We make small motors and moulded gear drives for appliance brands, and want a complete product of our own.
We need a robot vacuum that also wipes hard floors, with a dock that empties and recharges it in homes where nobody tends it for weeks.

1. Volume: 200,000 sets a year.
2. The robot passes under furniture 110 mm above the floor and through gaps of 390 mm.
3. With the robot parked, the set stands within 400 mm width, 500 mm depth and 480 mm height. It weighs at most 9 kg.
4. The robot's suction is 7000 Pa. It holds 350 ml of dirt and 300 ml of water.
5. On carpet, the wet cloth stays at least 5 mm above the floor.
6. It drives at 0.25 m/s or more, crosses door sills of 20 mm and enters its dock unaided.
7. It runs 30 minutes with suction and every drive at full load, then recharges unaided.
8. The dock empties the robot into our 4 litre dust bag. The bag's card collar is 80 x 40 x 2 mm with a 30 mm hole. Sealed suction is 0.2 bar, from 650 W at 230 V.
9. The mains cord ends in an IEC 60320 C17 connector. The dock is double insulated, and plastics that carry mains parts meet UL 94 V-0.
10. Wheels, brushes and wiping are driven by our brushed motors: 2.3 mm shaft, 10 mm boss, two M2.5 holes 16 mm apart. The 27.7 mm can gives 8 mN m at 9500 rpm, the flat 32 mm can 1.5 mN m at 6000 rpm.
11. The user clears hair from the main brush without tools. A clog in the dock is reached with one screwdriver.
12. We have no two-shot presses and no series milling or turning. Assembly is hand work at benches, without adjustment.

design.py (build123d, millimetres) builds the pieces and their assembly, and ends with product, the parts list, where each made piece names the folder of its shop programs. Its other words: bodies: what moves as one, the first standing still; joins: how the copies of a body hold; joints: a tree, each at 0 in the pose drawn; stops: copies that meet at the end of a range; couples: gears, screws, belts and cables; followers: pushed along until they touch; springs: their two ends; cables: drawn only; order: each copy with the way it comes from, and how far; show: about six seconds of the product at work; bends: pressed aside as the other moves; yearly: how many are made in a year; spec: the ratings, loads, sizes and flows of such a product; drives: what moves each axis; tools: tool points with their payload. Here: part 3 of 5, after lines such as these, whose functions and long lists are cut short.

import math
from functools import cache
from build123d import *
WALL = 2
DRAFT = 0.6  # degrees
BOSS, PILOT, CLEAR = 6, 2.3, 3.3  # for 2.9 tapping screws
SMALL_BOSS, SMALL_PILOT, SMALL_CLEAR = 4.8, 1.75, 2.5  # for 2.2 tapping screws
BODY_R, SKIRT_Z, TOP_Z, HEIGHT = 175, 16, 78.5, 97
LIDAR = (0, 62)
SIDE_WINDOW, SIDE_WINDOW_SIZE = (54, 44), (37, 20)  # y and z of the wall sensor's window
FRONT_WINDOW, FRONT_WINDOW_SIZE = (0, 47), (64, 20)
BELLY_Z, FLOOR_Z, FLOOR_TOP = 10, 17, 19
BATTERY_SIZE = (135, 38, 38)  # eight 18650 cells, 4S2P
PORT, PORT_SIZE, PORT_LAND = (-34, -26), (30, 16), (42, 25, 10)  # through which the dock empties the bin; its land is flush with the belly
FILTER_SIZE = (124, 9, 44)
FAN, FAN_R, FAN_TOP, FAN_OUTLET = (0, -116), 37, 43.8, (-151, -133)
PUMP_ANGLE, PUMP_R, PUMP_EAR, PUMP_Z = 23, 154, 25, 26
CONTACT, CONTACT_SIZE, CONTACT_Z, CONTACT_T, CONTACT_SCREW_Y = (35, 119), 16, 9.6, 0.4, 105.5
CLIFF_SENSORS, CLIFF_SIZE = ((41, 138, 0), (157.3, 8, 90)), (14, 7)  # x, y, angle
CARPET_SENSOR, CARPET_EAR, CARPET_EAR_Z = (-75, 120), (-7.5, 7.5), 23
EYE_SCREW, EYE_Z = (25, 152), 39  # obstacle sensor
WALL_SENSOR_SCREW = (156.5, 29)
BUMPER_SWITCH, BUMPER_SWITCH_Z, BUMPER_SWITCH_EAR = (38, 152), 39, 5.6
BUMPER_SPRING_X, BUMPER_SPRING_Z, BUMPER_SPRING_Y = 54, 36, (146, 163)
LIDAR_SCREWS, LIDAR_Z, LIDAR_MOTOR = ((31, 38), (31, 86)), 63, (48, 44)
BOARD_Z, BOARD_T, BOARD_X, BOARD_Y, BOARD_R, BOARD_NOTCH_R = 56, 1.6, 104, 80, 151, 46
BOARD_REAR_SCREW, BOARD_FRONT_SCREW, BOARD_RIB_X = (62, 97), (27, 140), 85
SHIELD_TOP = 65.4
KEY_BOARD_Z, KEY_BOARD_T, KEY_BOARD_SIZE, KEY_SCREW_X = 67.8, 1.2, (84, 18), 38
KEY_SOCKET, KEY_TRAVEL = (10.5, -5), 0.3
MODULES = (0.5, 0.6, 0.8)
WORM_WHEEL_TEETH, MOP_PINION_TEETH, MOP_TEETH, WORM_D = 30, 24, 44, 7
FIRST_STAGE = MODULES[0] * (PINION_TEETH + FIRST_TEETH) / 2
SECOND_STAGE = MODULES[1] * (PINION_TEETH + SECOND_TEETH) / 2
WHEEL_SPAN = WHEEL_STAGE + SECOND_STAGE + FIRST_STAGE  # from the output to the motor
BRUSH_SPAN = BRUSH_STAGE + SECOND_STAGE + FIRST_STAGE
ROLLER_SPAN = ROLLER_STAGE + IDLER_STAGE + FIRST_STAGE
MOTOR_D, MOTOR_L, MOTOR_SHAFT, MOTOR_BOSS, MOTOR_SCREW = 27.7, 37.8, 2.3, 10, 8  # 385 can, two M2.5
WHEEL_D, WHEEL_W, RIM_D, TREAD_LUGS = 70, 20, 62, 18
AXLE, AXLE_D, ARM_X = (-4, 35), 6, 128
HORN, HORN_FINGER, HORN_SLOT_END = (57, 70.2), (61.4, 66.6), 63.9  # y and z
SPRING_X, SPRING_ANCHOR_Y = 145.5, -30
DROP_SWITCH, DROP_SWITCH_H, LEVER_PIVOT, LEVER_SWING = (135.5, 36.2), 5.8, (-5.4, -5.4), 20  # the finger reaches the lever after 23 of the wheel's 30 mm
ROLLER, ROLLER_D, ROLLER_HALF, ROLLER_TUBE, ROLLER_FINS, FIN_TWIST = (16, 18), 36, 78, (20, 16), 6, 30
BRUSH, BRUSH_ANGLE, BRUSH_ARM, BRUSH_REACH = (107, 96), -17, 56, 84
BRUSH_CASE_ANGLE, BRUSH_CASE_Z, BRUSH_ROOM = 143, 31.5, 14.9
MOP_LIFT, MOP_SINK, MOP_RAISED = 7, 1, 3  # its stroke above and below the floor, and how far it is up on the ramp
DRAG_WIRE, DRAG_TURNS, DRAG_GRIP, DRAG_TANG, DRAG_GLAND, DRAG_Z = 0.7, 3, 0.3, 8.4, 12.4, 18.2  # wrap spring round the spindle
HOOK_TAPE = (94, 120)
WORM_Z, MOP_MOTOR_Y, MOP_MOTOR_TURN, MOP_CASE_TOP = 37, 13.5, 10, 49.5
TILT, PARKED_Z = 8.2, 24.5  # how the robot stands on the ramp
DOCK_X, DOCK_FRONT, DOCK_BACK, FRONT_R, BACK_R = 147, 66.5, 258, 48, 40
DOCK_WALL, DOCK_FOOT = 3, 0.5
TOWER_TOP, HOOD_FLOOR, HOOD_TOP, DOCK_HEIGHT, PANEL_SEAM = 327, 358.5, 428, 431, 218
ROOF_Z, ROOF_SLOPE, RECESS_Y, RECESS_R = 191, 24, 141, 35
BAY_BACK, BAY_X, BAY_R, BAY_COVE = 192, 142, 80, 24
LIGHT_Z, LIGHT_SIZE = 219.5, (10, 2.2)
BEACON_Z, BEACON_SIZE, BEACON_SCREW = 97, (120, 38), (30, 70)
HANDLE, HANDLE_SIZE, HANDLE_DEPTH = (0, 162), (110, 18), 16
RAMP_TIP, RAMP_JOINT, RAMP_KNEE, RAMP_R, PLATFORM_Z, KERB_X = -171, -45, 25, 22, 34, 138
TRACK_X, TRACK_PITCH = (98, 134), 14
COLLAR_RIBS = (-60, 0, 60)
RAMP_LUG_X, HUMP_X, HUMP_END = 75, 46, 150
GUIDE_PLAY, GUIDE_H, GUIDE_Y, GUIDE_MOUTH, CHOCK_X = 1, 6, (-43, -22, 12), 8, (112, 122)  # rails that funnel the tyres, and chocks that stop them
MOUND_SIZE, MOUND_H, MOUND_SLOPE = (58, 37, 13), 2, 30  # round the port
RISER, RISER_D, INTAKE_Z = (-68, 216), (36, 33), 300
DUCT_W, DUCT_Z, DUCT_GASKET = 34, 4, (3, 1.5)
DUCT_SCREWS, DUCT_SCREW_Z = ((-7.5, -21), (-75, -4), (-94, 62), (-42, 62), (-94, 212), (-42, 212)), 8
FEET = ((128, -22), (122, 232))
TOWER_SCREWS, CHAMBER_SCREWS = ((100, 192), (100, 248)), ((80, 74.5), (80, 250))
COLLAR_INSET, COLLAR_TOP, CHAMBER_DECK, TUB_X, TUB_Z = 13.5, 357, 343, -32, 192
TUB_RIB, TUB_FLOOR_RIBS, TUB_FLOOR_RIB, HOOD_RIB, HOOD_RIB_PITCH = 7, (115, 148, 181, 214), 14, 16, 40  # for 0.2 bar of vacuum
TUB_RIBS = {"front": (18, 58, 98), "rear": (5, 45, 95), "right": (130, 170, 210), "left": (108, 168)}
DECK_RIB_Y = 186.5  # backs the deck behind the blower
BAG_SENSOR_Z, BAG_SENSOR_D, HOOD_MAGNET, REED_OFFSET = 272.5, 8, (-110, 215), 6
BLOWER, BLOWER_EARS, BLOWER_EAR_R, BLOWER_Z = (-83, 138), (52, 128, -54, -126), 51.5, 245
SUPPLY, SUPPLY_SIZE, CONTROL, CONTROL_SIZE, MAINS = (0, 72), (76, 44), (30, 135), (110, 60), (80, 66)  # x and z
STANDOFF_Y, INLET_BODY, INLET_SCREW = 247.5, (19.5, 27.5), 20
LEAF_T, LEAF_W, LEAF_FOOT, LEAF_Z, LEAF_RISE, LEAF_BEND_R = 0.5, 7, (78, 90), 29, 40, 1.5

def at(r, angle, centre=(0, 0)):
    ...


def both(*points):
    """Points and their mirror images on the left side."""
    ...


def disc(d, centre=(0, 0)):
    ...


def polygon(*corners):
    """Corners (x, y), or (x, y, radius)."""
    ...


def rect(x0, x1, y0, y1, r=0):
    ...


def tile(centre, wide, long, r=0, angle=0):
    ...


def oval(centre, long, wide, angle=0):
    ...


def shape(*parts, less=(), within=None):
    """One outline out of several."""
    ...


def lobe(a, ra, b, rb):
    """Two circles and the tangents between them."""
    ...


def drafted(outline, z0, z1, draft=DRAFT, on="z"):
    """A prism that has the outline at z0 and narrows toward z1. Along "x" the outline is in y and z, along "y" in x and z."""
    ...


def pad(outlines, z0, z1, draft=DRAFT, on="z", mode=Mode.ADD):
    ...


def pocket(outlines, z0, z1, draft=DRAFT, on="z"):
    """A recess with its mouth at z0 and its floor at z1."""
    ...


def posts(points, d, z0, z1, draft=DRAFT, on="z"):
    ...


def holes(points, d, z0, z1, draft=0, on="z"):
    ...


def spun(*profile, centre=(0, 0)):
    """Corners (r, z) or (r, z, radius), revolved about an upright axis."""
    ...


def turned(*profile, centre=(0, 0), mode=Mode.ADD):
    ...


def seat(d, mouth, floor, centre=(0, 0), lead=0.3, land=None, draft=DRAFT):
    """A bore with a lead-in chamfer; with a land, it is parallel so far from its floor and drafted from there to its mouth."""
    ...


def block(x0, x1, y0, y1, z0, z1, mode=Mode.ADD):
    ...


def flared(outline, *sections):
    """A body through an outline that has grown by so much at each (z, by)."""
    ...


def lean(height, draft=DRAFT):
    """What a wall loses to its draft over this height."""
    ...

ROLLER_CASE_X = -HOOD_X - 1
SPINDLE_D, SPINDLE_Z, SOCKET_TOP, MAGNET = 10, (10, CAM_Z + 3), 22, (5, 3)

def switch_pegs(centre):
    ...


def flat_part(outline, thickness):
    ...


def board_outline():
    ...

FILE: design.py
@cache
def make_main_board():
    with BuildPart() as board:
        pad(board_outline(), 0, BOARD_T, 0)
        holes(both(BOARD_FRONT_SCREW), 3.2, 0, BOARD_T)
        holes(both(BOARD_REAR_SCREW), 2.7, 0, BOARD_T)
    return board.part


SHIELD_PLAN = (-40, 40, 109.5, 135.5)


@cache
def make_board_shield():
    x0, x1, y0, y1 = SHIELD_PLAN
    low = BOARD_Z + BOARD_T
    with BuildPart() as shield:
        pad(rect(x0, x1, y0, y1, 4), low + 4.5, SHIELD_TOP, 3)
        pocket(rect(x0 + 1.2, x1 - 1.2, y0 + 1.2, y1 - 1.2, 2.8), low + 4.5, SHIELD_TOP - 1.2, 3)
        for p in both(BOARD_FRONT_SCREW):  # feet under the board's screws
            for end in (SHIELD_TOP, low):
                pad(shape(disc(9.6, p), rect(p[0] - 1, p[0] + 1, y1 - 1, p[1])), low + 4.5, end)
            holes([p], 6.6, SHIELD_TOP, low + 1.4, DRAFT)
            holes([p], CLEAR, low, low + 1.4)
    return shield.part


@cache
def make_key_board():
    with BuildPart() as board:
        pad(tile((0, 0), *KEY_BOARD_SIZE, 2), 0, KEY_BOARD_T, 0)
        holes(both((KEY_SCREW_X, 0)), 2.4, 0, KEY_BOARD_T)
    return board.part


def corners(size, centre=(0, 0), inset=4):
    return [(centre[0] + i * (size[0] / 2 - inset), centre[1] + j * (size[1] / 2 - inset)) for i in (1, -1) for j in (1, -1)]


@cache
def make_dock_board():
    with BuildPart() as board:
        pad(tile((0, 0), *CONTROL_SIZE, 2), 0, BOARD_T, 0)
        holes(corners(CONTROL_SIZE), 3.2, 0, BOARD_T)
    return board.part


# ---------------------------------------------------------------- dock: ramp
PARKED = Pos(0, 0, PARKED_Z) * Rot(TILT, 0, 0)


def world(*point):
    """A point of the parked robot."""
    return list((PARKED * Pos(*point)).position)


def wheel_plane(y):
    return PARKED_Z + y * math.tan(math.radians(TILT))


DECK_LINE = ((RAMP_TIP, 1.9), (RAMP_JOINT, wheel_plane(RAMP_JOINT)), (RAMP_KNEE, wheel_plane(RAMP_KNEE)), (RECESS_Y, PLATFORM_Z), (DOCK_BACK, PLATFORM_Z))
KERB_LINE = ((RAMP_TIP, 1.95), (-142, 8), (RAMP_JOINT, 17), (RAMP_KNEE, 25.2), (RECESS_Y, PLATFORM_Z), (DOCK_BACK, PLATFORM_Z))
DOCK_PORT = world(*PORT, -DOCK_WALL / 2)[:2]
SEAL_WALL, SEAL_FLANGE = 1.2, 5
LEAF_TIP = world(*CONTACT, CONTACT_Z)
LEAF_SCREWS = both((CONTACT[0], LEAF_FOOT[0] + 4.5))
RAMP_LUGS = both((RAMP_LUG_X, RAMP_JOINT + 9))


def ramp_surface(down):
    """All that lies under the ramp's top, or under a face so far below it."""
    under = lambda line: polygon(*[(y, z - down) for y, z in line], (DOCK_BACK, -10), (RAMP_TIP, -10))
    with BuildPart() as body:
        pad(under(DECK_LINE), -KERB_X, KERB_X, 0, "x")
        for side in (1, -1):
            pad(under(KERB_LINE), side * KERB_X, side * 160, 0, "x")
    return body.part


def ramp_room():
    with BuildPart() as room:
        add(ramp_surface(DOCK_WALL))
        block(-KERB_X + DOCK_WALL, KERB_X - DOCK_WALL, RAMP_TIP, DOCK_BACK, -10, 60, Mode.INTERSECT)
        add(ramp_surface(DOCK_WALL) & drafted(polygon(*[(y, min(z, KERB_LINE[2][1] + (y - RAMP_JOINT) * 0.117) - DOCK_WALL) for y, z in DECK_LINE[:3]], (RECESS_Y, PLATFORM_Z - DOCK_WALL), (DOCK_BACK, PLATFORM_Z - DOCK_WALL), (DOCK_BACK, -10), (RAMP_TIP, -10)), -160, 160, 0, "x"))
    return room.part


def hump(wall):
    """Carries the caster and the two contact mounds; it narrows where the side brush rests."""
    right = [(x - wall, y, 19 - wall) for x, y in ((HUMP_X, 5), (HUMP_X + 17, 90), (HUMP_X + 17, HUMP_END + 17 - wall))]
    with BuildPart() as body:
        pad(polygon(*right, *[(-x, y, r) for x, y, r in right[::-1]]), -21, -wall, 35)
        pad([tile((x, y - 5), 19 - 2 * wall, 38 - 2 * wall, 5 - wall) for x, y in both(CONTACT)], -3, 6 - wall, 12)
    return PARKED * body.part


def base_plan(inset):
    x = DOCK_X - DOCK_WALL - 1.2 - inset
    right = [(DOCK_X - 0.4 - inset, RAMP_JOINT + 0.1 + inset), (DOCK_X - 0.4 - inset, RECESS_Y - 0.2 - inset), (x, RECESS_Y - 0.2 - inset), (x, DOCK_BACK - DOCK_WALL - 0.3 - inset, BACK_R - DOCK_WALL - inset)]
    return polygon(*right, *[(-c[0], *c[1:]) for c in right[::-1]])


def duct_plan(by):
    r = DUCT_W / 2 + by
    knee = (RISER[0], 30)
    return shape(tile(DOCK_PORT, PORT_SIZE[0] + 6 + 2 * by, PORT_SIZE[1] + 6.6 + 2 * by, 6 + by), lobe((DOCK_PORT[0] - 3, DOCK_PORT[1] + 9), r - 0.5, knee, r), lobe(knee, r, RISER, r))


def port_outline(by):
    return tile((0, 0), PORT_SIZE[0] + 2 * by, PORT_SIZE[1] + 2 * by, 3 + by)


def wheel_guide(side):
    """A rail that funnels the tyre to within GUIDE_PLAY of its place, and two fins that stop it there."""
    axle = tuple(world(0, *AXLE)[1:])
    face, (mouth, throat, end), thick = ARM_X - 1 + GUIDE_PLAY, GUIDE_Y, 2.4
    rail = [(face + GUIDE_MOUTH - 1, mouth), (face, throat), (face, end + 12), (face + thick, end + 12), (face + thick, throat + 0.5), (face + GUIDE_MOUTH - 1 + thick, mouth)]
    rise = polygon(*[(y, wheel_plane(y) + z) for y, z in ((mouth, -1.5), (mouth + 8, GUIDE_H), (end + 5, GUIDE_H), (end + 12, -0.2), (end + 12, -1.5))])
    with BuildPart() as guide:
        pad([polygon(*[(side * x, y) for x, y in rail]), *[tile((side * x, end + 3), thick, 18) for x in CHOCK_X]], wheel_plane(mouth) - 2, 40)
        pad(rise, -DOCK_X, DOCK_X, 0, "x", Mode.INTERSECT)
        holes([axle], WHEEL_D + 0.4, 0, side * (face - 1), on="x")
    return guide.part


def tracks(line, first, count):
    """Grooves across both wheel tracks, each with a stud."""
    (y0, z0), (y1, z1) = line
    slope = (z1 - z0) / (y1 - y0)
    for k in range(count):
        y = first + TRACK_PITCH * k
        z = lambda dy: z0 + (y + dy - y0) * slope
        groove = polygon((y - 0.4, z(0) + 1), (y, z(0) - 0.9), (y + 10, z(10) - 0.9), (y + 10.4, z(10) + 1))
        add([drafted(groove, side * TRACK_X[0], side * TRACK_X[1], 0, "x") for side in (1, -1)], mode=Mode.SUBTRACT)
        posts(both((sum(TRACK_X) / 2, y + 5)), 2, z(5) - 1.2, z(5) - 0.15)


@cache
def make_dock_base():
    with BuildPart() as room:
        add(ramp_room())
        add(hump(DOCK_WALL))
        pad(base_plan(DOCK_WALL), 0, 60, mode=Mode.INTERSECT)
        # ribs and bosses underneath
        pocket(shape(duct_plan(WALL), less=[duct_plan(0)]), 60, DUCT_Z, 0.5)
        pocket([rect(x - 1, x + 1, RAMP_JOINT, DOCK_BACK) for x in (-112, 0, 60, 112)], 48, DUCT_Z, 0.5)
        pocket([rect(a, b, y - 1, y + 1) for y in (50, 170) for a, b in ((-150, RISER[0] - 17.6), (RISER[0] + 17.6, 150))], 48, DUCT_Z + 0.5, 0.5)
        pocket([shape(disc(15, p), less=[disc(10, p)]) for p in both(*FEET)], 40, 3)
        holes(LEAF_SCREWS, SMALL_BOSS + 0.4, 45, LEAF_Z, DRAFT)
        holes(DUCT_SCREWS, BOSS + 0.6, 45, DUCT_SCREW_Z, DRAFT)
        pad([tile(p, 7, 7) for p in ((30, 170), (0, 100))], 0, 24, 3)  # notches for the leads of the contacts
    with BuildPart() as base:
        add(ramp_surface(0))
        add(hump(0))
        pad(base_plan(0), DOCK_FOOT, 60, mode=Mode.INTERSECT)
        add(room.part, mode=Mode.SUBTRACT)
        tracks(DECK_LINE[1:3], RAMP_JOINT + 4, 2)
        _, y, z = world(0, *AXLE)
        rest = polygon((y + 4, z - WHEEL_D / 2), (y - 6, z - WHEEL_D / 2), (y - 7.4, wheel_plane(y - 7.4) - 0.2), (y + 4, wheel_plane(y + 4) - 1.5))
        add([drafted(rest, side * TRACK_X[0], side * TRACK_X[1], 0, "x") for side in (1, -1)])  # level under the parked wheels
        add([wheel_guide(side) for side in (1, -1)])
        add(PARKED * drafted(tile(PORT, *MOUND_SIZE), -0.1, MOUND_H, 90 - MOUND_SLOPE))  # low enough for the roller's guard to pass
        add(PARKED * Pos(*PORT) * drafted(port_outline(SEAL_FLANGE + 0.7), MOUND_H + 0.5, 0, 10), mode=Mode.SUBTRACT)
        pocket(tile(DOCK_PORT, PORT_SIZE[0] + 2 * SEAL_WALL, PORT_SIZE[1] + 2 * SEAL_WALL + 0.4, 3 + SEAL_WALL), 30, 12, 0)
        holes(DUCT_SCREWS, PILOT, DUCT_SCREW_Z, DUCT_SCREW_Z + 8.2)
        pocket([tile((x, LEAF_TIP[1] - 3), LEAF_W + 1.4, 20, 1) for x, _ in both(CONTACT)], 60, 42, 0)
        holes(LEAF_SCREWS, SMALL_PILOT, LEAF_Z, LEAF_Z + 6.8)
        posts([RISER], RISER_D[0] + 4.4, PLATFORM_Z, PLATFORM_Z + 14)  # socket of the riser
        seat(RISER_D[0] + 0.15, PLATFORM_Z + 14, PLATFORM_Z + 1, RISER, 0.6)
        holes([RISER], RISER_D[1] - 1, PLATFORM_Z + 1, PLATFORM_Z - 3)
        holes(both(*TOWER_SCREWS), CLEAR, PLATFORM_Z, PLATFORM_Z - 3)
        holes([(30, 215)], 10, PLATFORM_Z, PLATFORM_Z - 3)  # leads of the contacts
        pocket([rect(x - 8, x + 8, RAMP_JOINT - 1, RAMP_JOINT + 4) for x, _ in RAMP_LUGS], DOCK_FOOT, 3.2, 0)  # over the extension's lugs
    return base.part


@cache
def make_ramp_extension():
    plan = lambda inset: polygon((DOCK_X - 0.4 - inset, RAMP_TIP + inset, RAMP_R - inset), (DOCK_X - 0.4 - inset, RAMP_JOINT - 0.1 - inset), (-DOCK_X + 0.4 + inset, RAMP_JOINT - 0.1 - inset), (-DOCK_X + 0.4 + inset, RAMP_TIP + inset, RAMP_R - inset))
    with BuildPart() as room:
        add(ramp_room())
        pad(plan(DOCK_WALL), -1, 30, mode=Mode.INTERSECT)
        pocket([rect(x - 0.9, x + 0.9, RAMP_TIP, RAMP_JOINT) for x in (-116, -58, 0, 58, 116)], 20, -1)  # ribs
    with BuildPart() as ramp:
        add(ramp_surface(0))
        pad(plan(0), 0, 30, mode=Mode.INTERSECT)
        add(room.part, mode=Mode.SUBTRACT)
        tracks(DECK_LINE[:2], RAMP_TIP + 13, 8)
        for x, _ in RAMP_LUGS:  # hook under the base's front wall
            block(x - 7.7, x + 7.7, RAMP_JOINT - 1, RAMP_JOINT + 5.2, 0, 3.2)
            pad(rect(x - 7.7, x + 7.7, RAMP_JOINT + DOCK_WALL + 0.35, RAMP_JOINT + 5.2), 3.2, 9)
    return ramp.part


DUCT_FLOOR = DUCT_Z - DUCT_GASKET[1] + 0.5


@cache
def make_duct_cover():
    """Screws off to clear a clog; the riser and the elbow can then be rodded from both ends."""
    low = DUCT_FLOOR - WALL
    with BuildPart() as cover:
        pad(shape(duct_plan(DUCT_GASKET[0] + 1.5), *[disc(13, p) for p in DUCT_SCREWS]), low, DUCT_FLOOR, 0)
        pad(shape(duct_plan(-0.1), less=[duct_plan(-1.3)]), DUCT_FLOOR, DUCT_Z + 1.5, 0)
        posts(DUCT_SCREWS, 9.4, DUCT_FLOOR, DUCT_SCREW_Z)
        holes(DUCT_SCREWS, 6.2, low, DUCT_SCREW_Z - WALL, DRAFT)
        holes(DUCT_SCREWS, CLEAR, DUCT_SCREW_Z, DUCT_SCREW_Z - WALL)
    return cover.part


@cache
def make_duct_gasket():
    return flat_part(shape(duct_plan(DUCT_GASKET[0] - 0.1), less=[duct_plan(-0.1)]), DUCT_GASKET[1])


SEAL_UNDER, SEAL_KNEE, SEAL_TOP, SEAL_FLARE = -DOCK_WALL * math.cos(math.radians(TILT)), 6, BELLY_Z + 0.6, 2.2


@cache
def make_port_seal():
    """Buttoned into the deck. Its lip folds down under the roller, and stands up again against the land of the robot's port, where the vacuum presses it on."""
    t = SEAL_WALL
    with BuildPart() as seal:
        add(flared(port_outline, (SEAL_UNDER - 1.2, t - 0.1), (SEAL_UNDER - 0.3, t + 0.8), (SEAL_UNDER, t + 0.8)))  # barb
        add(flared(port_outline, (SEAL_UNDER, t), (SEAL_KNEE, t - 0.2), (SEAL_TOP, SEAL_FLARE + t - 0.25)))
        pad(port_outline(SEAL_FLANGE), 0, t, 0)
        add(flared(port_outline, (SEAL_UNDER - 1.2, 0), (SEAL_KNEE, 0), (SEAL_TOP, SEAL_FLARE)), mode=Mode.SUBTRACT)
    return seal.part


LEAF_FALL, LEAF_TAIL, LEAF_FREE = 60, 6, 6


def leaf_line():
    """Corners of the contact leaf's upper face: foot, knee, crest and tail."""
    half = math.radians(LEAF_RISE + LEAF_FALL) / 2
    crest_z = LEAF_TIP[2] + 0.2 + (LEAF_BEND_R + LEAF_T) * (1 / math.cos(half) - 1)
    crest = (LEAF_FOOT[1] + (crest_z - LEAF_Z) / math.tan(math.radians(LEAF_RISE)), crest_z)
    return (LEAF_FOOT[0], LEAF_Z), (LEAF_FOOT[1], LEAF_Z), crest, at(LEAF_TAIL, -LEAF_FALL, crest)


@cache
def make_contact_leaf():
    """Springs up through its mound against the robot's plate with 2 N; the pads on the ramp keep the nose down on it."""
    foot, knee, crest, end = leaf_line()
    mitre = lambda a, b: LEAF_T / math.cos(math.radians(b - a) / 2)
    under = lambda p, a, b: at(mitre(a, b), (a + b) / 2 - 90, p)
    section = polygon(foot, (*knee, LEAF_BEND_R), (*crest, LEAF_BEND_R + LEAF_T), end, under(end, -LEAF_FALL, -LEAF_FALL),
                      (*under(crest, LEAF_RISE, -LEAF_FALL), LEAF_BEND_R), (*under(knee, 0, LEAF_RISE), LEAF_BEND_R + LEAF_T), under(foot, 0, 0))
    with BuildPart() as leaf:
        pad(section, -LEAF_W / 2, LEAF_W / 2, 0, "x")
        holes([(0, LEAF_SCREWS[0][1])], SMALL_CLEAR, LEAF_Z, LEAF_Z - 1)
    return leaf.part


# ---------------------------------------------------------------- dock: tower
def dock_corners(inset, taper=0):
    """The tower from above; the front shell narrows toward the front by its draft."""
    x, front, back = DOCK_X - inset, DOCK_FRONT + inset, DOCK_BACK - inset
    near = x - taper * lean(PANEL_SEAM - front)
    right = [(near, front, FRONT_R - inset), *([(x, PANEL_SEAM - 0.1)] if taper else []), (x, back, BACK_R - inset - 0.2)]
    return [*right, *[(-c[0], *c[1:]) for c in right[::-1]]]


def dock_plan(inset=0, taper=0):
    return polygon(*dock_corners(inset, taper))


def recess(wall):
    """The room that the robot's nose parks in: a sloping roof that coves into a hollow back wall."""
    slope = math.tan(math.radians(ROOF_SLOPE))
    roof = lambda y: ROOF_Z + wall / math.cos(math.radians(ROOF_SLOPE)) - (y - DOCK_FRONT) * slope
    side = polygon((0, -10), (RECESS_Y + wall, -10), (RECESS_Y + wall, roof(RECESS_Y + wall), RECESS_R + wall), (0, roof(0)))
    corner = [(*at((BAY_R + wall) / math.cos(math.radians(15)), a, (BAY_X - BAY_R, BAY_BACK - BAY_R)), BAY_R + wall - 4) for a in (15, 45, 75)]
    right = [(BAY_X + wall, 0), *corner]
    with BuildPart() as bay:
        pad(polygon(*right, *[(-c[0], *c[1:]) for c in right[::-1]]), -10, 260, 0)
        pad(polygon((0, -10), (250, -10), (250, roof(250)), (0, roof(0))), -160, 160, 0, "x", Mode.INTERSECT)
        top = bay.faces().filter_by(lambda f: f.normal_at().Z > 0.5)[0]
        fillet([e for e in top.edges() if e.center().Y > 1], BAY_COVE + wall)
        pad(side, -160, 160, 0, "x")
    return bay.part


def screw_lugs(points, wall_y, z0, z1):
    """Upright bosses, each tied to the wall behind or before it."""
    pad([shape(disc(BOSS + 0.4, (x, y)), rect(x - 1, x + 1, y, wall_y)) for x, y in points], z0, z1)


LUG_H = 10
FLANGE_Z = TOWER_TOP - WALL
BEACON_SCREWS = both(BEACON_SCREW)
BEACON_Y = BAY_BACK + DOCK_WALL + 6


def lap():
    return [rect(side * (DOCK_X - DOCK_WALL - 0.5), side * (DOCK_X - 1.3), PANEL_SEAM - 3, PANEL_SEAM + 1) for side in (1, -1)]


@cache
def make_tower():
    with BuildPart() as room:
        pad(dock_plan(DOCK_WALL, 1), 0, TOWER_TOP + 1, 0)
        add(recess(DOCK_WALL), mode=Mode.SUBTRACT)
        pad(dock_plan(DOCK_WALL, 1), 0, PLATFORM_Z, 0)
    with BuildPart() as tower:
        pad(dock_plan(0, 1), DOCK_FOOT, TOWER_TOP, 0)
        add(recess(0), mode=Mode.SUBTRACT)
        add(room.part, mode=Mode.SUBTRACT)
        block(-160, 160, PANEL_SEAM - 0.1, 300, 0, TOWER_TOP, Mode.SUBTRACT)
        pocket(lap(), 0, TOWER_TOP, 0)
        pocket(oval((0, LIGHT_Z), *LIGHT_SIZE), DOCK_FRONT, DOCK_FRONT + DOCK_WALL, 0, "y")
        pocket(tile((0, BEACON_Z), *BEACON_SIZE, 4), BAY_BACK, BAY_BACK + DOCK_WALL, 0, "y")
        # bosses inside
        screw_lugs(both(CHAMBER_SCREWS[0]), DOCK_FRONT + 1.5, FLANGE_Z - LUG_H, FLANGE_Z)
        screw_lugs(both(TOWER_SCREWS[0]), TOWER_SCREWS[0][1] - 7.6, PLATFORM_Z + LUG_H, PLATFORM_Z)
        holes(both(CHAMBER_SCREWS[0]), PILOT, FLANGE_Z, FLANGE_Z - LUG_H)
        holes(both(TOWER_SCREWS[0]), PILOT, PLATFORM_Z, PLATFORM_Z + LUG_H)
        posts(BEACON_SCREWS, SMALL_BOSS, BAY_BACK + DOCK_WALL, BEACON_Y, on="y")
        holes(BEACON_SCREWS, SMALL_PILOT, BEACON_Y, BAY_BACK + DOCK_WALL, on="y")
    return tower.part


REAR_SCREWS = [*corners(SUPPLY_SIZE, SUPPLY), *corners(CONTROL_SIZE, CONTROL), (MAINS[0], MAINS[1] + INLET_SCREW), (MAINS[0], MAINS[1] - INLET_SCREW)]


@cache
def make_rear_panel():
    inner = DOCK_BACK - DOCK_WALL
    with BuildPart() as panel:
        pad(shape(dock_plan(), less=[dock_plan(DOCK_WALL)], within=rect(-160, 160, PANEL_SEAM + 0.1, 300)), DOCK_FOOT, TOWER_TOP, 0)
        pad([rect(side * (DOCK_X - DOCK_WALL), side * (DOCK_X - 1.4), PANEL_SEAM - 2.7, PANEL_SEAM + 0.5) for side in (1, -1)], DOCK_FOOT, TOWER_TOP, 0)
        screw_lugs(both(CHAMBER_SCREWS[1]), inner + 1, FLANGE_Z - LUG_H, FLANGE_Z)
        screw_lugs(both(TOWER_SCREWS[1]), inner + 1, PLATFORM_Z + LUG_H, PLATFORM_Z)
        holes(both(CHAMBER_SCREWS[1]), PILOT, FLANGE_Z, FLANGE_Z - LUG_H)
        holes(both(TOWER_SCREWS[1]), PILOT, PLATFORM_Z, PLATFORM_Z + LUG_H)
        posts(REAR_SCREWS, BOSS, inner, STANDOFF_Y, on="y")
        holes(REAR_SCREWS, PILOT, STANDOFF_Y, inner + 1.1, on="y")
        pocket(tile(MAINS, INLET_BODY[0] + 0.5, INLET_BODY[1] + 0.5, 3.2), DOCK_BACK, inner, 0, "y")  # IEC 60320 C18 inlet
        pocket([oval((x, 200 + 7 * k), 56, 3) for x in (-66, 0, 66) for k in range(10)], DOCK_BACK, inner, 0, "y")  # exhaust
    return panel.part


def tub_plan(inset):
    return shape(dock_plan(COLLAR_INSET + inset), within=rect(TUB_X - 2.2 + inset, 200, 0, 300))


BLOWER_SCREWS = [at(BLOWER_EAR_R, a, BLOWER) for a in BLOWER_EARS]
BAG_COLLAR, SHELF_Z, COLLAR_GASKET, ELBOW_FLANGE = (40, 80), INTAKE_Z - 35, (39.5, 31, 2.2), 40


@cache
def make_collar_gasket():
    return flat_part(shape(disc(COLLAR_GASKET[0]), less=[disc(COLLAR_GASKET[1])]), COLLAR_GASKET[2])


TUB_GATE = (30, TUB_FLOOR_RIBS[1])

@cache
def make_bag_chamber():
    """Flange, ribbed collar, the tub for the bag and the deck that the fan hangs in."""
    rim, floor = 1.6, TUB_Z - DOCK_WALL
    front, rear, right = DOCK_FRONT + COLLAR_INSET, DOCK_BACK - COLLAR_INSET, DOCK_X - COLLAR_INSET
    with BuildPart() as chamber:
        pad(dock_plan(DOCK_WALL + 0.3, 1), FLANGE_Z, TOWER_TOP, 0)
        pad(dock_plan(COLLAR_INSET), FLANGE_Z, COLLAR_TOP)
        ribs = [rect(x - 0.8, x + 0.8, DOCK_FRONT + 4, DOCK_BACK - 4) for x in COLLAR_RIBS] + [rect(-DOCK_X + 4.6, DOCK_X - 4.6, y - 0.8, y + 0.8) for y in (130, 195)]
        pad(ribs, TOWER_TOP, COLLAR_TOP - 2)
        pad([end for rib in ribs for end in (rib - dock_plan(HOOD_SEAL[0] - 0.4)).faces()], COLLAR_TOP - 2, HOOD_FLOOR, 0)  # the hood is sucked onto these, and loads no screw
        pad(tub_plan(0), FLANGE_Z, floor)
        pad([rect(TUB_X, right - 2.2, y - 1, y + 1) for y in TUB_FLOOR_RIBS] + [disc(6.6, TUB_GATE)], floor, floor - TUB_FLOOR_RIB)
        wall_ribs = [rect(x - 1.7, x + 1.7, front - TUB_RIB, front + 3) for x in TUB_RIBS["front"]] + [rect(x - 1.7, x + 1.7, rear - 3, rear + TUB_RIB) for x in TUB_RIBS["rear"]]
        pad(wall_ribs + [rect(right - 3, right + TUB_RIB, y - 1.7, y + 1.7) for y in TUB_RIBS["right"]], FLANGE_Z, TUB_Z + 4, 0.5)
        pocket(dock_plan(COLLAR_INSET + 0.3 + rim), COLLAR_TOP, CHAMBER_DECK)
        pocket(tub_plan(2.2), CHAMBER_DECK, TUB_Z)
        pocket(shape(dock_plan(COLLAR_INSET + WALL), within=rect(-200, TUB_X - 2.2, 0, 300)), FLANGE_Z, CHAMBER_DECK - WALL)
        pad([rect(TUB_X - 2.2 - TUB_RIB, TUB_X - 0.2, y - 1.8, y + 1.8) for y in TUB_RIBS["left"]], CHAMBER_DECK - WALL, TUB_Z + 4, 0.5)
        pad(rect(1 - right, TUB_X - 1, DECK_RIB_Y - 0.8, DECK_RIB_Y + 0.8), CHAMBER_DECK - WALL, FLANGE_Z)
        posts(BLOWER_SCREWS, BOSS, CHAMBER_DECK - WALL, CHAMBER_DECK - 11.5)
        holes([BLOWER], 93.4, CHAMBER_DECK, CHAMBER_DECK - WALL)
        holes(BLOWER_SCREWS, PILOT, CHAMBER_DECK, CHAMBER_DECK - 10)
        holes(both(*CHAMBER_SCREWS), CLEAR, TOWER_TOP, FLANGE_Z)
        # a shelf and two rails for the bag's collar
        near, far = (RISER[1] + way * (BAG_COLLAR[0] / 2 + 0.3) for way in (-1, 1))
        rails = [polygon((TUB_X - 0.5, near), (TUB_X + 3.6, near), (TUB_X + 3.6, near + 2.5), (TUB_X + 6.2, near + 2.5), (TUB_X + 6.2, near - 2.6), (TUB_X - 0.5, near - 2.6)),
                 rect(TUB_X + 3.6, TUB_X + 6.2, far - 2.5, DOCK_BACK)]
        inside = drafted(tub_plan(1), FLANGE_Z, TUB_Z - 1)
        add(drafted(rect(TUB_X - 5, TUB_X + 7, near - 3.6, DOCK_BACK), TUB_Z - 1, SHELF_Z) & inside)
        add([drafted(rail, SHELF_Z, INTAKE_Z + 15) & inside for rail in rails])
        pocket(rect(TUB_X - 9, TUB_X + 4.8, near - 1.4, DOCK_BACK), floor - TUB_FLOOR_RIB, SHELF_Z - WALL, 0.5)
        holes([(RISER[1], INTAKE_Z)], ELBOW_FLANGE + 0.2, TUB_X - 4, TUB_X + 2, on="x")
        holes([(RISER[1], BAG_SENSOR_Z)], BAG_SENSOR_D + 0.1, TUB_X - 4, TUB_X + 2, on="x")
    return chamber.part


@cache
def make_riser():
    with BuildPart() as tube:
        pad(shape(disc(RISER_D[0]), less=[disc(RISER_D[1])]), PLATFORM_Z + 1, INTAKE_Z - 22, 0)
    return tube.part


ELBOW_END = TUB_X + 0.45 - RISER[0]
ELBOW_FACE = Pos(ELBOW_END, 0, 0) * Rot(0, DRAFT, 0)  # leans as the bag's collar does


def elbow_cores():
    r = RISER_D[0] / 2
    return (spun((0, -60), (r + 0.4, -60), (r + 0.4, -36), (r + 0.08, -35), (r + 0.08, -22), (r - 1.5, -22), (r - 1.9, r - 1.9, r - 2.5), (0, r - 1.9)),
            drafted(disc(RISER_D[1] - 3.2), ELBOW_END + 30, 0, on="x"))


@cache
def make_intake_elbow():
    r = RISER_D[0] / 2
    with BuildPart() as elbow:
        turned((0, -36), (r + 2, -36), (r + 2, -20), (r + 0.4, -18), (r, r, r - 0.6), (0, r))
        posts([(0, 0)], RISER_D[1], 0, ELBOW_END - 1, 0, "x")
        add(ELBOW_FACE * Rot(0, 90, 0) * spun((0, 0), (ELBOW_FLANGE / 2, 0), (ELBOW_FLANGE / 2, -2.4), (RISER_D[1] / 2 - 1, -3.4), (0, -3.4)))  # seat of the collar gasket
        add(list(elbow_cores()), mode=Mode.SUBTRACT)
    return elbow.part


BLOWER_FLANGE, BLOWER_BORE, BLOWER_LUGS = 95.8, 89, (30, 150, 270)


def blower_flange():
    return shape(disc(BLOWER_FLANGE), *[lobe(at(BLOWER_EAR_R, a), 3.8, at(42, a), 5) for a in BLOWER_EARS])


@cache
def make_blower_housing():
    floor = BLOWER_Z - 4
    with BuildPart() as housing:
        pad(blower_flange(), CHAMBER_DECK, CHAMBER_DECK + WALL, 0)
        posts([(0, 0)], 93, CHAMBER_DECK, floor - WALL)
        holes([(0, 0)], BLOWER_BORE, CHAMBER_DECK + WALL, floor, DRAFT)
        holes([(0, 0)], BLOWER_BORE + 2, CHAMBER_DECK + WALL, CHAMBER_DECK, 30)  # leads the gasket's rim into the bore
        pad(shape(disc(44), less=[disc(40)]), floor, floor + 9)  # takes the rubber mount
        pocket([oval(at(33, 30 * k), 15, 9, 30 * k) for k in range(12)], floor, floor - WALL, 0)  # air and leads go out
        holes([at(BLOWER_EAR_R, a) for a in BLOWER_EARS], CLEAR, CHAMBER_DECK, CHAMBER_DECK + WALL)
    return housing.part


BLOWER_CAP_Z = CHAMBER_DECK + WALL
BLOWER_FILTER, BLOWER_GASKET = (64, 6), (BLOWER_BORE + 1.4, 44, 5.5)  # the gasket seals on the motor and in the bore


@cache
def make_blower_cap():
    """Holds the motor down against the vacuum."""
    top, grille = BLOWER_CAP_Z + DOCK_WALL, BLOWER_CAP_Z + WALL
    with BuildPart() as cap:
        pad(blower_flange(), BLOWER_CAP_Z, top)
        pad(shape(disc(BLOWER_FLANGE), less=[disc(BLOWER_FLANGE - 2 * WALL)]), BLOWER_CAP_Z, grille + 5)  # stiffens the edge between the ears
        pad([tile(at(BLOWER_FLANGE / 2 + 0.6, a), 3, 6, 0, a) for a in BLOWER_LUGS], BLOWER_CAP_Z, top)
        pad([tile(at(BLOWER_FLANGE / 2 + 1.1, a), 2, 6, 0, a) for a in BLOWER_LUGS], BLOWER_CAP_Z, CHAMBER_DECK + 0.3, 15)  # centre it on the housing's flange
        holes([(0, 0)], BLOWER_FILTER[0] + 1, top, grille)
        pad(shape(disc(BLOWER_FILTER[0] + 2.6), less=[disc(BLOWER_FILTER[0] - 0.6)]), grille, grille + 5)
        pocket([oval((0, 6 * k), 2 * math.sqrt(21**2 - (6 * k) ** 2), 4) for k in range(-3, 4)], grille, BLOWER_CAP_Z, 0)
        holes([at(BLOWER_EAR_R, a) for a in BLOWER_EARS], CLEAR, top, BLOWER_CAP_Z)
    return cap.part


@cache
def make_blower_mount():
    with BuildPart() as mount:
        turned((8, -4), (20, -4), (20.1, 6), (14.7, 6), (14.6, 0), (8, 0))
    return mount.part


@cache
def make_blower_gasket():
    return flat_part(shape(disc(BLOWER_GASKET[0]), less=[disc(BLOWER_GASKET[1])]), BLOWER_GASKET[2])


@cache
def make_blower_filter():
    return flat_part(disc(BLOWER_FILTER[0]), BLOWER_FILTER[1])


EXHAUST_FILTER, EXHAUST_LEAD = (89, 42.6, 8), at(33, 30)


@cache
def make_exhaust_filter():
    """Keeps the motor's carbon dust off the boards under it."""
    return flat_part(shape(disc(EXHAUST_FILTER[0]), less=[disc(EXHAUST_FILTER[1]), disc(5, EXHAUST_LEAD)]), EXHAUST_FILTER[2])


HOOD_SEAL, HOOD_SEAL_T, HOOD_MAGNET_Z = (COLLAR_INSET - 2, COLLAR_INSET + 4.5), 2.5, CHAMBER_DECK + 2


@cache
def make_hood_seal():
    return flat_part(shape(dock_plan(HOOD_SEAL[0]), less=[dock_plan(HOOD_SEAL[1])]), HOOD_SEAL_T)


@cache
def make_hood():
    with BuildPart() as hood:
        pad(dock_plan(0.1), TOWER_TOP, HOOD_TOP, 0.5)
        pocket(dock_plan(DOCK_WALL + 0.2), TOWER_TOP, HOOD_FLOOR, 0.5)
        pocket(dock_plan(DOCK_WALL + 0.3), HOOD_TOP, HOOD_FLOOR + DOCK_WALL, 0.5)
        ribs = [shape(tile((HOOD_RIB_PITCH * (k - 2.5), HANDLE[1]), 1.8, 200), within=dock_plan(8)) for k in range(6)]
        pad(ribs, HOOD_FLOOR + DOCK_WALL, HOOD_FLOOR + DOCK_WALL + HOOD_RIB, 0.5)  # carry the vacuum across to the collar
        posts([HOOD_MAGNET], MAGNET[0] + 3.2, HOOD_FLOOR, HOOD_MAGNET_Z)  # takes the magnet for the hood's sensor
        holes([HOOD_MAGNET], MAGNET[0] + 0.1, HOOD_MAGNET_Z, HOOD_MAGNET_Z + MAGNET[1])
        holes([HOOD_MAGNET], 3.8, HOOD_MAGNET_Z, HOOD_FLOOR, DRAFT)
    return hood.part


@cache
def make_hood_top():
    grip = lambda by: oval(HANDLE, HANDLE_SIZE[0] + 2 * by, HANDLE_SIZE[1] + 2 * by)
    with BuildPart() as top:
        pad(dock_plan(0.7), HOOD_TOP, DOCK_HEIGHT, 0)
        fillet(top.edges().group_by(Axis.Z)[-1], 1)
        pocket(dock_plan(DOCK_WALL + 2), HOOD_TOP, HOOD_TOP + 0.6, 0)
        pad(shape(dock_plan(DOCK_WALL + 0.45), less=[dock_plan(DOCK_WALL + 2)]), HOOD_TOP, HOOD_TOP - 3, 0)
        pad(grip(WALL), HOOD_TOP + 0.6, DOCK_HEIGHT - HANDLE_DEPTH - WALL, 2)
        pocket(grip(0), DOCK_HEIGHT, DOCK_HEIGHT - HANDLE_DEPTH, 2)
    return top.part


def dock_pane(plug, flange, thickness):
    """A window that fills the tower's wall, with a flange behind it."""
    with BuildPart() as glass:
        pad(plug, 0, DOCK_WALL, 0)
        pad(flange, DOCK_WALL, DOCK_WALL + thickness, 0)
    return glass.part


@cache
def make_light_pipe():
    return dock_pane(oval((0, 0), LIGHT_SIZE[0] - 0.15, LIGHT_SIZE[1] - 0.15), tile((0, 0), 16, 8, 1), 1.5)


@cache
def make_beacon_window():
    wide, high = BEACON_SIZE
    with BuildPart() as glass:
        add(dock_pane(tile((0, 0), wide - 0.2, high - 0.2, 3.9), tile((0, 0), wide + 5, high + 5, 5), 1.4))
        pocket(tile((0, 0), wide - 3.8, high - 3.8, 2.2), DOCK_WALL + 1.4, 1.8, 0)
    return glass.part


# ---------------------------------------------------------------- springs
WHEEL_SPRING = {"wire": 0.7, "outer": 5.2, "active_coils": 66, "free_length": 54, "fitted_length": HORN[0] - SPRING_ANCHOR_Y, "ends": "hooks"}
BUMPER_SPRING = {"wire": 0.45, "outer": 5.8, "active_coils": 9, "free_length": 22, "fitted_length": BUMPER_SPRING_Y[1] - BUMPER_SPRING_Y[0], "ends": "closed"}
MOP_SPRING = {"wire": 0.45, "outer": 4.8, "active_coils": 9, "free_length": 19, "fitted_length": 50 - SPINDLE_Z[1] - MOP_RAISED, "ends": "closed"}


def coil(spring):
    """The tube that the coils fill, without their turns and hooks"""
    with BuildPart() as tube:
        pad(shape(disc(spring["outer"]), less=[disc(spring["outer"] - 2 * spring["wire"])]), 0, spring["fitted_length"], 0)
    return tube.part


@cache
def make_wheel_spring():
    return coil(WHEEL_SPRING)


@cache
def make_bumper_spring():
    return coil(BUMPER_SPRING)


@cache
def make_mop_spring():
    return coil(MOP_SPRING)


DRAG_PITCH = DRAG_WIRE + 0.02
DRAG_R, DRAG_H = (SPINDLE_D + DRAG_WIRE) / 2, DRAG_TURNS * DRAG_PITCH + DRAG_WIRE


@cache
def make_drag_spring():
    """Wound 0.3 smaller than the spindle, with a tang at its lower end; its turns are drawn as a plain ring"""
    with BuildPart() as spring:
        pad(shape(disc(SPINDLE_D + 2 * DRAG_WIRE), less=[disc(SPINDLE_D - 0.1)]), 0, DRAG_H, 0)
        posts([(DRAG_WIRE, DRAG_WIRE / 2)], DRAG_WIRE, -DRAG_R, -DRAG_TANG, 0, "x")
    return spring.part


# ---------------------------------------------------------------- bought parts
def pan_screw(d, long, head, high, point):
    with BuildPart() as screw:
        turned((0, -long), (d / 2 - point * 0.5, -long), (d / 2, -long + point), (d / 2, 0), (head / 2, 0), (head / 2, high * 0.55), (head * 0.33, high), (0, high))
        pocket([tile((0, 0), head * 0.5, head * 0.11, 0, a) for a in (0, 90)], high, high * 0.35, 0)
    return screw.part


@cache
def make_screw(long=9.5):
    return pan_screw(2.9, long, 5.5, 2.4, 2.3)


@cache
def make_small_screw():
    return pan_screw(2.2, 6.5, 4.2, 1.8, 1.76)


@cache
def make_small_long_screw():
    return pan_screw(2.2, 9.5, 4.2, 1.8, 1.76)


@cache
def make_collar_screw():
    with BuildPart() as screw:
        add(pan_screw(2.9, 9.5, 5.6, 2.6, 2.3))
        posts([(0, 0)], 7.5, 0, 0.8, 0)
    return screw.part


@cache
def make_long_screw():
    return pan_screw(3.5, 25, 6.6, 2.9, 2.8)


@cache
def make_motor_screw():
    return pan_screw(2.5, 5, 5, 2.1, 0.4)


@cache
def make_dowel(d, long):
    with BuildPart() as pin:
        turned((0, 0), (d / 2 - 0.2, 0), (d / 2, 0.2), (d / 2, long - 0.2), (d / 2 - 0.2, long), (0, long))
    return pin.part


@cache
def make_ring(bore, outside, wide):
    with BuildPart() as ring:
        turned((bore / 2, 0), (outside / 2, 0), (outside / 2, wide), (bore / 2, wide))
    return ring.part


BEARINGS = {"686": (6, 8.2, 13, 5), "688": (8, 10.6, 16, 5), "6802": (15, 17.9, 24, 5), "6701": (12, 14, 18, 4), "MR105": (5, 6.4, 10, 3)}


def make_inner_ring(size):
    bore, land, _, wide = BEARINGS[size]
    return make_ring(bore, land, wide)


@cache
def make_outer_ring(size):
    _, land, outside, wide = BEARINGS[size]
    race = outside / 2 - (outside - land) / 5
    with BuildPart() as ring:
        turned((land / 2 + 0.03, 0.3), (race, 0.3), (race, 0), (outside / 2, 0), (outside / 2, wide), (race, wide), (race, wide - 0.3), (land / 2 + 0.03, wide - 0.3))
    return ring.part


@cache
def make_magnet():
    return flat_part(disc(MAGNET[0]), MAGNET[1])


@cache
def make_motor(d=MOTOR_D, long=MOTOR_L, encoder=False, tabs=5):
    """A brushed motor's can; it seats on z = 0 and its shaft points up."""
    with BuildPart() as motor:
        turned((0, 2), (MOTOR_BOSS / 2, 2), (MOTOR_BOSS / 2, 0), (d / 2, 0, 0.9), (d / 2, 5.5 - long), (d / 2 - 0.5, 5.5 - long), (d / 2 - 0.5, -long), (5, -long), (5, -long - 2), (0, -long - 2))
        pad([tile((0, y), 2.8, 0.5) for y in (9, -9)], -long, -long - tabs, 0)
        if encoder:  # Hall board and magnet disc
            posts([(0, 0)], 22, -long - 1.4, -long - 2.4, 0)
            posts([(0, 0)], 13, -long - 2.4, -long - 5, 0)
        holes([(0, 0)], MOTOR_SHAFT + 0.04, 2, -4)
        holes([(0, MOTOR_SCREW), (0, -MOTOR_SCREW)], 2.5, 0, -6)
    return motor.part


@cache
def make_motor_shaft():
    """Knurled under the pinion; drawn smooth"""
    with BuildPart() as shaft:
        turned((0, -3.9), (MOTOR_SHAFT / 2, -3.9), (MOTOR_SHAFT / 2, 8.8), (MOTOR_SHAFT / 2 - 0.2, 9), (0, 9))
    return shaft.part


@cache
def make_worm_shaft():
    """The mop motor's shaft, with the single-start worm that it comes with."""
    module, turns = MODULES[1], 5
    lead, r = math.pi * module, WORM_D / 2
    root, tip, start = r - 1.25 * module, r + 0.9 * module, MOP_MOTOR_Y - turns / 2 * lead
    half = lambda radius: 0.36 + (r - radius) * math.tan(math.radians(20))
    thread = Plane.XZ * polygon(*[(radius, start + way * half(radius)) for radius, way in ((root - 0.2, -1), (tip, -1), (tip, 1), (root - 0.2, 1))])
    with BuildPart() as shaft:
        turned((0, -3.9), (MOTOR_SHAFT / 2, -3.9), (MOTOR_SHAFT / 2, start - 1.5), (root, start - 1.5), (root, start + turns * lead + 1.5), (0, start + turns * lead + 1.5))
        add(Solid.sweep(thread, Wire([Edge.make_helix(lead, turns * lead, r, (0, 0, start))]), is_frenet=True))
    return shaft.part


@cache
def make_drop_switch():
    """Lever microswitch 13 x 6, lying flat. Terminals from the lever's pivot on: common, normally open, normally closed."""
    with BuildPart() as switch:
        pad(rect(-6.4, 6.4, -5, 1.5, 0.4), 0, DROP_SWITCH_H, 0)
        pad([rect(x - 0.25, x + 0.25, 1.5, 4) for x in (-5, 0, 5)], 2.3, 3.5, 0)
        holes(switch_pegs((0, 0)), 2, 0, DROP_SWITCH_H)
    return switch.part


@cache
def make_drop_lever():
    x, y = LEVER_PIVOT
    with BuildPart() as lever:
        pad(shape(disc(0.5, (x, y + 0.12)), rect(x, 6.4, y - 0.2, y + 0.1)), 0.9, 4.9, 0)
    return lever.part


@cache
def make_bumper_switch():
    """Light barrier with a slot of 5 mm, a peg and a screw ear."""
    with BuildPart() as switch:
        block(-5.5, 5.5, -3, 3, 0, 2)
        pad([rect(side * 2.5, side * 5.5, -3, 3) for side in (1, -1)], 2, 9, 0)
        posts([(0, 0)], SMALL_PILOT - 0.15, 0, -2, 0)
        pad(lobe((0, 0), 2.6, (0, -BUMPER_SWITCH_EAR), 2.5), 0, 1.6, 0)
        holes([(0, -BUMPER_SWITCH_EAR)], SMALL_CLEAR, 0, 1.6)
    return switch.part


@cache
def make_cliff_sensor():
    """Its case has a shoulder for the top of the chassis floor, and two barbs that catch under it."""
    half, low = CLIFF_SIZE[0] / 2, BELLY_Z + 1.5
    barb = ((5, low), (half - 0.7, low), (half + 0.55, FLOOR_Z - 0.2), (half - 0.1, FLOOR_Z - 0.2), (half - 1.2, low + 0.7), (5, low + 0.7))
    with BuildPart() as sensor:
        pad(tile((0, 0), 10.4, CLIFF_SIZE[1], 1.5), low, FLOOR_Z + 0.4, 0)
        pad([polygon(*[(side * x, z) for x, z in barb]) for side in (1, -1)], -1.8, 1.8, 0, "y")
        pad(tile((0, 0), *CLIFF_SIZE, 1.5), FLOOR_Z + 0.4, FLOOR_TOP + 1, 0)
        pad(tile((0, 0), CLIFF_SIZE[0] + 2, CLIFF_SIZE[1], 1.5), FLOOR_TOP + 1, FLOOR_TOP + 9, 0)
        holes([(2.6, 0), (-2.6, 0)], 4, low, low + 1)
    return sensor.part


@cache
def make_carpet_sensor():
    with BuildPart() as sensor:
        turned((0, BELLY_Z + 0.5), (6, BELLY_Z + 0.5, 0.6), (6, FLOOR_TOP + 3), (7.5, FLOOR_TOP + 3), (7.5, FLOOR_TOP + 6), (0, FLOOR_TOP + 6))
        pad(lobe((0, 0), 4, CARPET_EAR, 2.6), CARPET_EAR_Z, CARPET_EAR_Z + 1.6, 0)
        holes([CARPET_EAR], SMALL_CLEAR, CARPET_EAR_Z, CARPET_EAR_Z + 1.6)
    return sensor.part


@cache
def make_obstacle_sensor():
    x, y = EYE_SCREW
    with BuildPart() as sensor:
        pad(rect(-20, 20, y - 3.5, y + 6, 1), EYE_Z, EYE_Z + 14, 0)
        pad(oval((0, y), 2 * x + 6, 6), EYE_Z, EYE_Z + 1.6, 0)
        posts([(dx, FRONT_WINDOW[1]) for dx in (-13, 0, 13)], 7, y + 6, y + 9, 0, "y")
        holes(both(EYE_SCREW), SMALL_CLEAR, EYE_Z, EYE_Z + 1.6)
    return sensor.part


@cache
def make_homing_sensor():
    """About its screw; it looks at the dock's beacon through the front window."""
    with BuildPart() as sensor:
        pad(rect(-4, 4, 3.4, 8.4, 1), 0, 10, 0)
        pad(lobe((0, 0), 2.8, (0, 5), 2.8), 0, 1.6, 0)
        posts([(0, FRONT_WINDOW[1] - EYE_Z - 1.6)], 4.4, 8.4, 10, 0, "y")
        holes([(0, 0)], SMALL_CLEAR, 0, 1.6)
    return sensor.part


@cache
def make_wall_sensor():
    x, y = WALL_SENSOR_SCREW
    with BuildPart() as sensor:
        pad(rect(x - 4, x + 1, y + 5, y + 27, 1), EYE_Z, EYE_Z + 11, 0)
        pad(lobe((x, y), 2.8, (x - 1.5, y + 8), 2.4), EYE_Z, EYE_Z + 1.6, 0)
        posts([(SIDE_WINDOW[0] + dy, SIDE_WINDOW[1]) for dy in (-11, -3)], 5, x + 1, x + 2, 0, "x")
        holes([(x, y)], SMALL_CLEAR, EYE_Z, EYE_Z + 1.6)
    return sensor.part


@cache
def make_speaker():
    with BuildPart() as speaker:
        turned((0, 0), (9, 0), (9, 2), (14, 3.4), (14, 5), (12.5, 5), (4, 3.4), (0, 4))
    return speaker.part


@cache
def make_battery():
    long, wide, high = BATTERY_SIZE
    with BuildPart() as pack:
        pad(tile((0, high / 2), wide, high, 9), -long / 2, long / 2, 0, "x")
    return pack.part


@cache
def make_filter():
    wide, thick, high = FILTER_SIZE
    with BuildPart() as pleats:
        block(-wide / 2, wide / 2, 0, thick, 0, high)
        for face, way in ((0, 1), (thick, -1)):
            folds = [polygon((x - 2.3, face), (x + 2.3, face), (x, face + way * 6.5)) for x in (5 * k + way * 1.25 for k in range(-11, 12))]
            pocket(folds, 3, high - 3, 0)
    return pleats.part


@cache
def make_fan_housing():
    low = FLOOR_TOP
    outlet = lambda by: rect(-44, 0, FAN_OUTLET[0] - FAN[1] + by, FAN_OUTLET[1] - FAN[1] - by)
    with BuildPart() as fan:
        pad(shape(disc(2 * FAN_R), outlet(0)), low, FAN_TOP, 0)
        pocket(shape(disc(2 * FAN_R - 3), outlet(1.5)), low + 8, FAN_TOP - 1.5, 0)
        holes([(0, 0)], 30, FAN_TOP, FAN_TOP - 1.5)
        holes([(0, 0)], 3.06, low + 8, low + 2)
    return fan.part


def impeller(r, eye, low, high, blades):
    turned((0, low), (r, low), (r, low + 1), (5, low + 1), (3, low + 5), (0, low + 5))
    pad([polygon(at(eye, a), at(r - 0.2, a + 38), at(r - 0.2, a + 41), at(eye, a + 6)) for a in (360 / blades * k for k in range(blades))], low + 1, high, 0)


@cache
def make_fan_impeller():
    with BuildPart() as rotor:
        impeller(27, 12, FLOOR_TOP + 8.5, FAN_TOP - 2.2, 9)
        posts([(0, 0)], 3, FLOOR_TOP + 2.1, FLOOR_TOP + 8.5, 0)
    return rotor.part


@cache
def make_lidar_base():
    motor = (LIDAR_MOTOR[0] - LIDAR[0], LIDAR_MOTOR[1] - LIDAR[1])
    ears = [(x - LIDAR[0], y - LIDAR[1]) for x, y in both(*LIDAR_SCREWS)]
    with BuildPart() as base:
        pad(shape(disc(70), *[lobe(p, 3.2, (0.7 * p[0], 0.7 * p[1]), 6) for p in ears], lobe(motor, 12.6, (20, -4), 12)), LIDAR_Z, LIDAR_Z + 1.8, 0)
        pad(shape(disc(70), lobe(motor, 8, (10, 0), 14)), LIDAR_Z + 1.8, LIDAR_Z + 9.5, 0)  # covers the belt
        posts([motor], 24.4, LIDAR_Z, LIDAR_Z - 12.3, 0)
        holes([(0, 0)], 25.1, LIDAR_Z + 9.5, LIDAR_Z + 2)
        holes(ears, SMALL_CLEAR, LIDAR_Z, LIDAR_Z + 1.8)
    return base.part


@cache
def make_lidar_head():
    with BuildPart() as head:
        turned((0, LIDAR_Z + 2.1), (12.5, LIDAR_Z + 2.1), (12.5, LIDAR_Z + 10), (30, LIDAR_Z + 10), (30, HEIGHT - 3.5, 1.5), (0, HEIGHT - 3.5))
        holes([(-11, 84.5), (11, 84.5)], 7, -31, -22, on="y")  # laser and lens
    return head.part


PUMP_PORTS = ((-26, -6.5, 34), (-26, -6.5, 44), (3, 0, 46))  # inlet, left and right outlet


@cache
def make_pump():
    with BuildPart() as pump:
        pad(oval((0, 0), 2 * PUMP_EAR + 6, 7), PUMP_Z, PUMP_Z + 1.6, 0)
        pad(rect(-20, -3, -10, 10, 2), PUMP_Z, PUMP_Z + 23, 0)
        posts([(0, PUMP_Z + 9)], 15.5, -3, 20, 0, "x")
        for x, y, z in PUMP_PORTS:
            posts([(y, z)], 3, -12, x, 0, "x")
        holes(both((PUMP_EAR, 0)), SMALL_CLEAR, PUMP_Z, PUMP_Z + 1.6)
    return pump.part


@cache
def make_key_switch():
    with BuildPart() as switch:
        block(-3, 3, -3, 3, 0, 3.5)
        holes([(0, 0)], 3.56, 3.5, 2.5 - KEY_TRAVEL)
    return switch.part


@cache
def make_key_plunger():
    with BuildPart() as plunger:
        posts([(0, 0)], 3.5, 2.5, 4.3, 0)
    return plunger.part


@cache
def make_hook_tape():
    return make_ring(*HOOK_TAPE, 0.7)


@cache
def make_blower():
    """Through-flow vacuum motor, intake upward, standing on z = 0."""
    with BuildPart() as motor:
        turned((0, 0), (15, 0), (15, 8), (27, 12), (31, 22), (31, 60), (43, 64), (43, 96, 5), (17, 96), (17, 92.5), (42, 92.5, 3), (42, 72), (4.04, 72), (4.04, 6), (0, 6))
        pocket([oval(at(36, 45 * k), 9, 5, 45 * k + 90) for k in range(8)], 72, 58, 0)
    return motor.part


@cache
def make_blower_rotor():
    with BuildPart() as rotor:
        impeller(38, 15, 74, 90, 9)
        posts([(0, 0)], 8, 6.1, 74, 0)
    return rotor.part


@cache
def make_dust_bag():
    plan = lambda by: shape(dock_plan(COLLAR_INSET + 5 + by), within=rect(TUB_X + 8 + by, 200, 0, 300))
    intake = (RISER[1], INTAKE_Z)
    with BuildPart() as bag:
        pad(plan(0), TUB_Z, COLLAR_TOP - 3, 0)
        fillet(bag.edges().group_by(Axis.Z)[-1], 6)
        with Locations(Pos(TUB_X + 1.6, intake[0], SHELF_Z + 0.03) * Rot(0, DRAFT, 0)):  # card collar, which its gasket leans on the rails
            pad(tile((0, BAG_COLLAR[1] / 2), *BAG_COLLAR, 3), 0, 2, 0, "x")
        posts([intake], 33, TUB_X + 3, TUB_X + 8.4, 0, "x")
        pocket(plan(0.8), TUB_Z + 0.8, COLLAR_TOP - 6.5, 0)
        holes([intake], 30, TUB_X, TUB_X + 10, on="x")
    return bag.part


@cache
def make_power_supply():
    with BuildPart() as supply:
        pad(tile((0, 0), *SUPPLY_SIZE, 2), 0, BOARD_T, 0)
        pad(tile((0, 0), 22, 24, 1), BOARD_T, 21, 0)  # transformer
        posts([(-21, 5), (21, 6), (21, -6)], 10.5, BOARD_T, 18, 0)
        pad([tile((x, 0), 7, 14) for x in (33, -33)], BOARD_T, 11, 0)  # plugs
        holes(corners(SUPPLY_SIZE), 3.2, 0, BOARD_T)
    return supply.part


@cache
def make_mains_inlet():
    with BuildPart() as inlet:
        pad(tile((0, 0), INLET_BODY[0] + 2, 2 * INLET_SCREW + 9, 8), 0, 2, 0)
        pad(tile((0, 0), *INLET_BODY, 3), STANDOFF_Y - DOCK_BACK, 8.5, 0)
        mouth = [(-8.2, 12.2, 2), (3, 12.2, 1), (8.2, 7, 1)]  # IEC 60320 C18
        pocket(polygon(*mouth, *[(x, -y, r) for x, y, r in mouth[::-1]]), STANDOFF_Y - DOCK_BACK, 6.5, 0)
        pad([tile((-2, y), 4, 2) for y in (7, -7)], -5.5, 14, 0)
        holes([(0, INLET_SCREW), (0, -INLET_SCREW)], 3.2, 0, 2)
    return inlet.part


@cache
def make_beacon():
    with BuildPart() as beacon:
        pad(rect(-BEACON_SCREW[0] - 4, BEACON_SCREW[0] + 4, -8, BEACON_Z - BEACON_SCREW[1] + 4, 2), 0, BOARD_T, 0)
        posts([(x, 0) for x in (-24, -8, 8, 24)], 5, 0, -5.5, 0)
        holes([(x, BEACON_Z - z) for x, z in BEACON_SCREWS], SMALL_CLEAR, 0, BOARD_T)
    return beacon.part


@cache
def make_bag_sensor():
    """Looks at the back of the bag's collar."""
    with BuildPart() as sensor:
        turned((0, -7), (5.5, -7), (5.5, 0), (BAG_SENSOR_D / 2, 0), (BAG_SENSOR_D / 2, 2.2), (0, 2.2))
    return sensor.part


@cache
def make_hood_sensor():
    return flat_part(tile((0, 0), 23, 7, 1), 4)


@cache
def make_status_light():
    return flat_part(tile((0, 0), 14, 7, 1), 2.4)


@cache
def make_foot():
    with BuildPart() as foot:
        turned((0, 0), (7, 0), (6.2, -3), (0, -3))
    return foot.part


# ---------------------------------------------------------------- places
def frame(origin, x, z):
    return Plane(origin, x_dir=x, z_dir=z).location


def on(base, points, z=0):
    return [base * Pos(x, y, z) for x, y in points]


def under(base, points, z):
    """Places of screws that are driven upward."""
    return [place * Rot(180, 0, 0) for place in on(base, points, z)]


def across(x, point, way=1):
    """In the robot, with z along its x."""
    return PARKED * frame((x, *point), (0, 1, 0), (way, 0, 0))


def opened(switch, angle):
    """The place of a switch's lever that has sprung out so far."""
    return switch * Pos(*LEVER_PIVOT) * Rot(0, 0, -angle) * Pos(*LEVER_PIVOT).inverse()


def forward(origin, way=1):
    """With z along y."""
    return frame(origin, (1, 0, 0), (0, way, 0))


SIDES = (1, -1)
DOCK = Location()
ARMS = [across(side * ARM_X, AXLE, side) for side in SIDES]
BRUSH_CASE = PARKED * frame((*BRUSH, BRUSH_CASE_Z), (*at(1, BRUSH_CASE_ANGLE), 0), (0, 0, -1))
ROLLER_AXIS = PARKED * frame((0, *ROLLER), (0, 0, 1), (-1, 0, 0))
ROLLER_CASE = ROLLER_AXIS * Pos(0, 0, -ROLLER_CASE_X)
TRAINS = [(ARMS[0], WHEEL_SPAN), (ARMS[1], WHEEL_SPAN), (BRUSH_CASE, BRUSH_SPAN), (ROLLER_CASE, ROLLER_SPAN)]
MOTORS = [case * Pos(span, 0, 0) for case, span in TRAINS]
FIRST_CLUSTERS = [motor * Pos(-FIRST_STAGE, 0, 0) for motor in MOTORS]
SECOND_CLUSTERS = [first * Pos(-SECOND_STAGE, 0, 0) for first in FIRST_CLUSTERS[:3]]
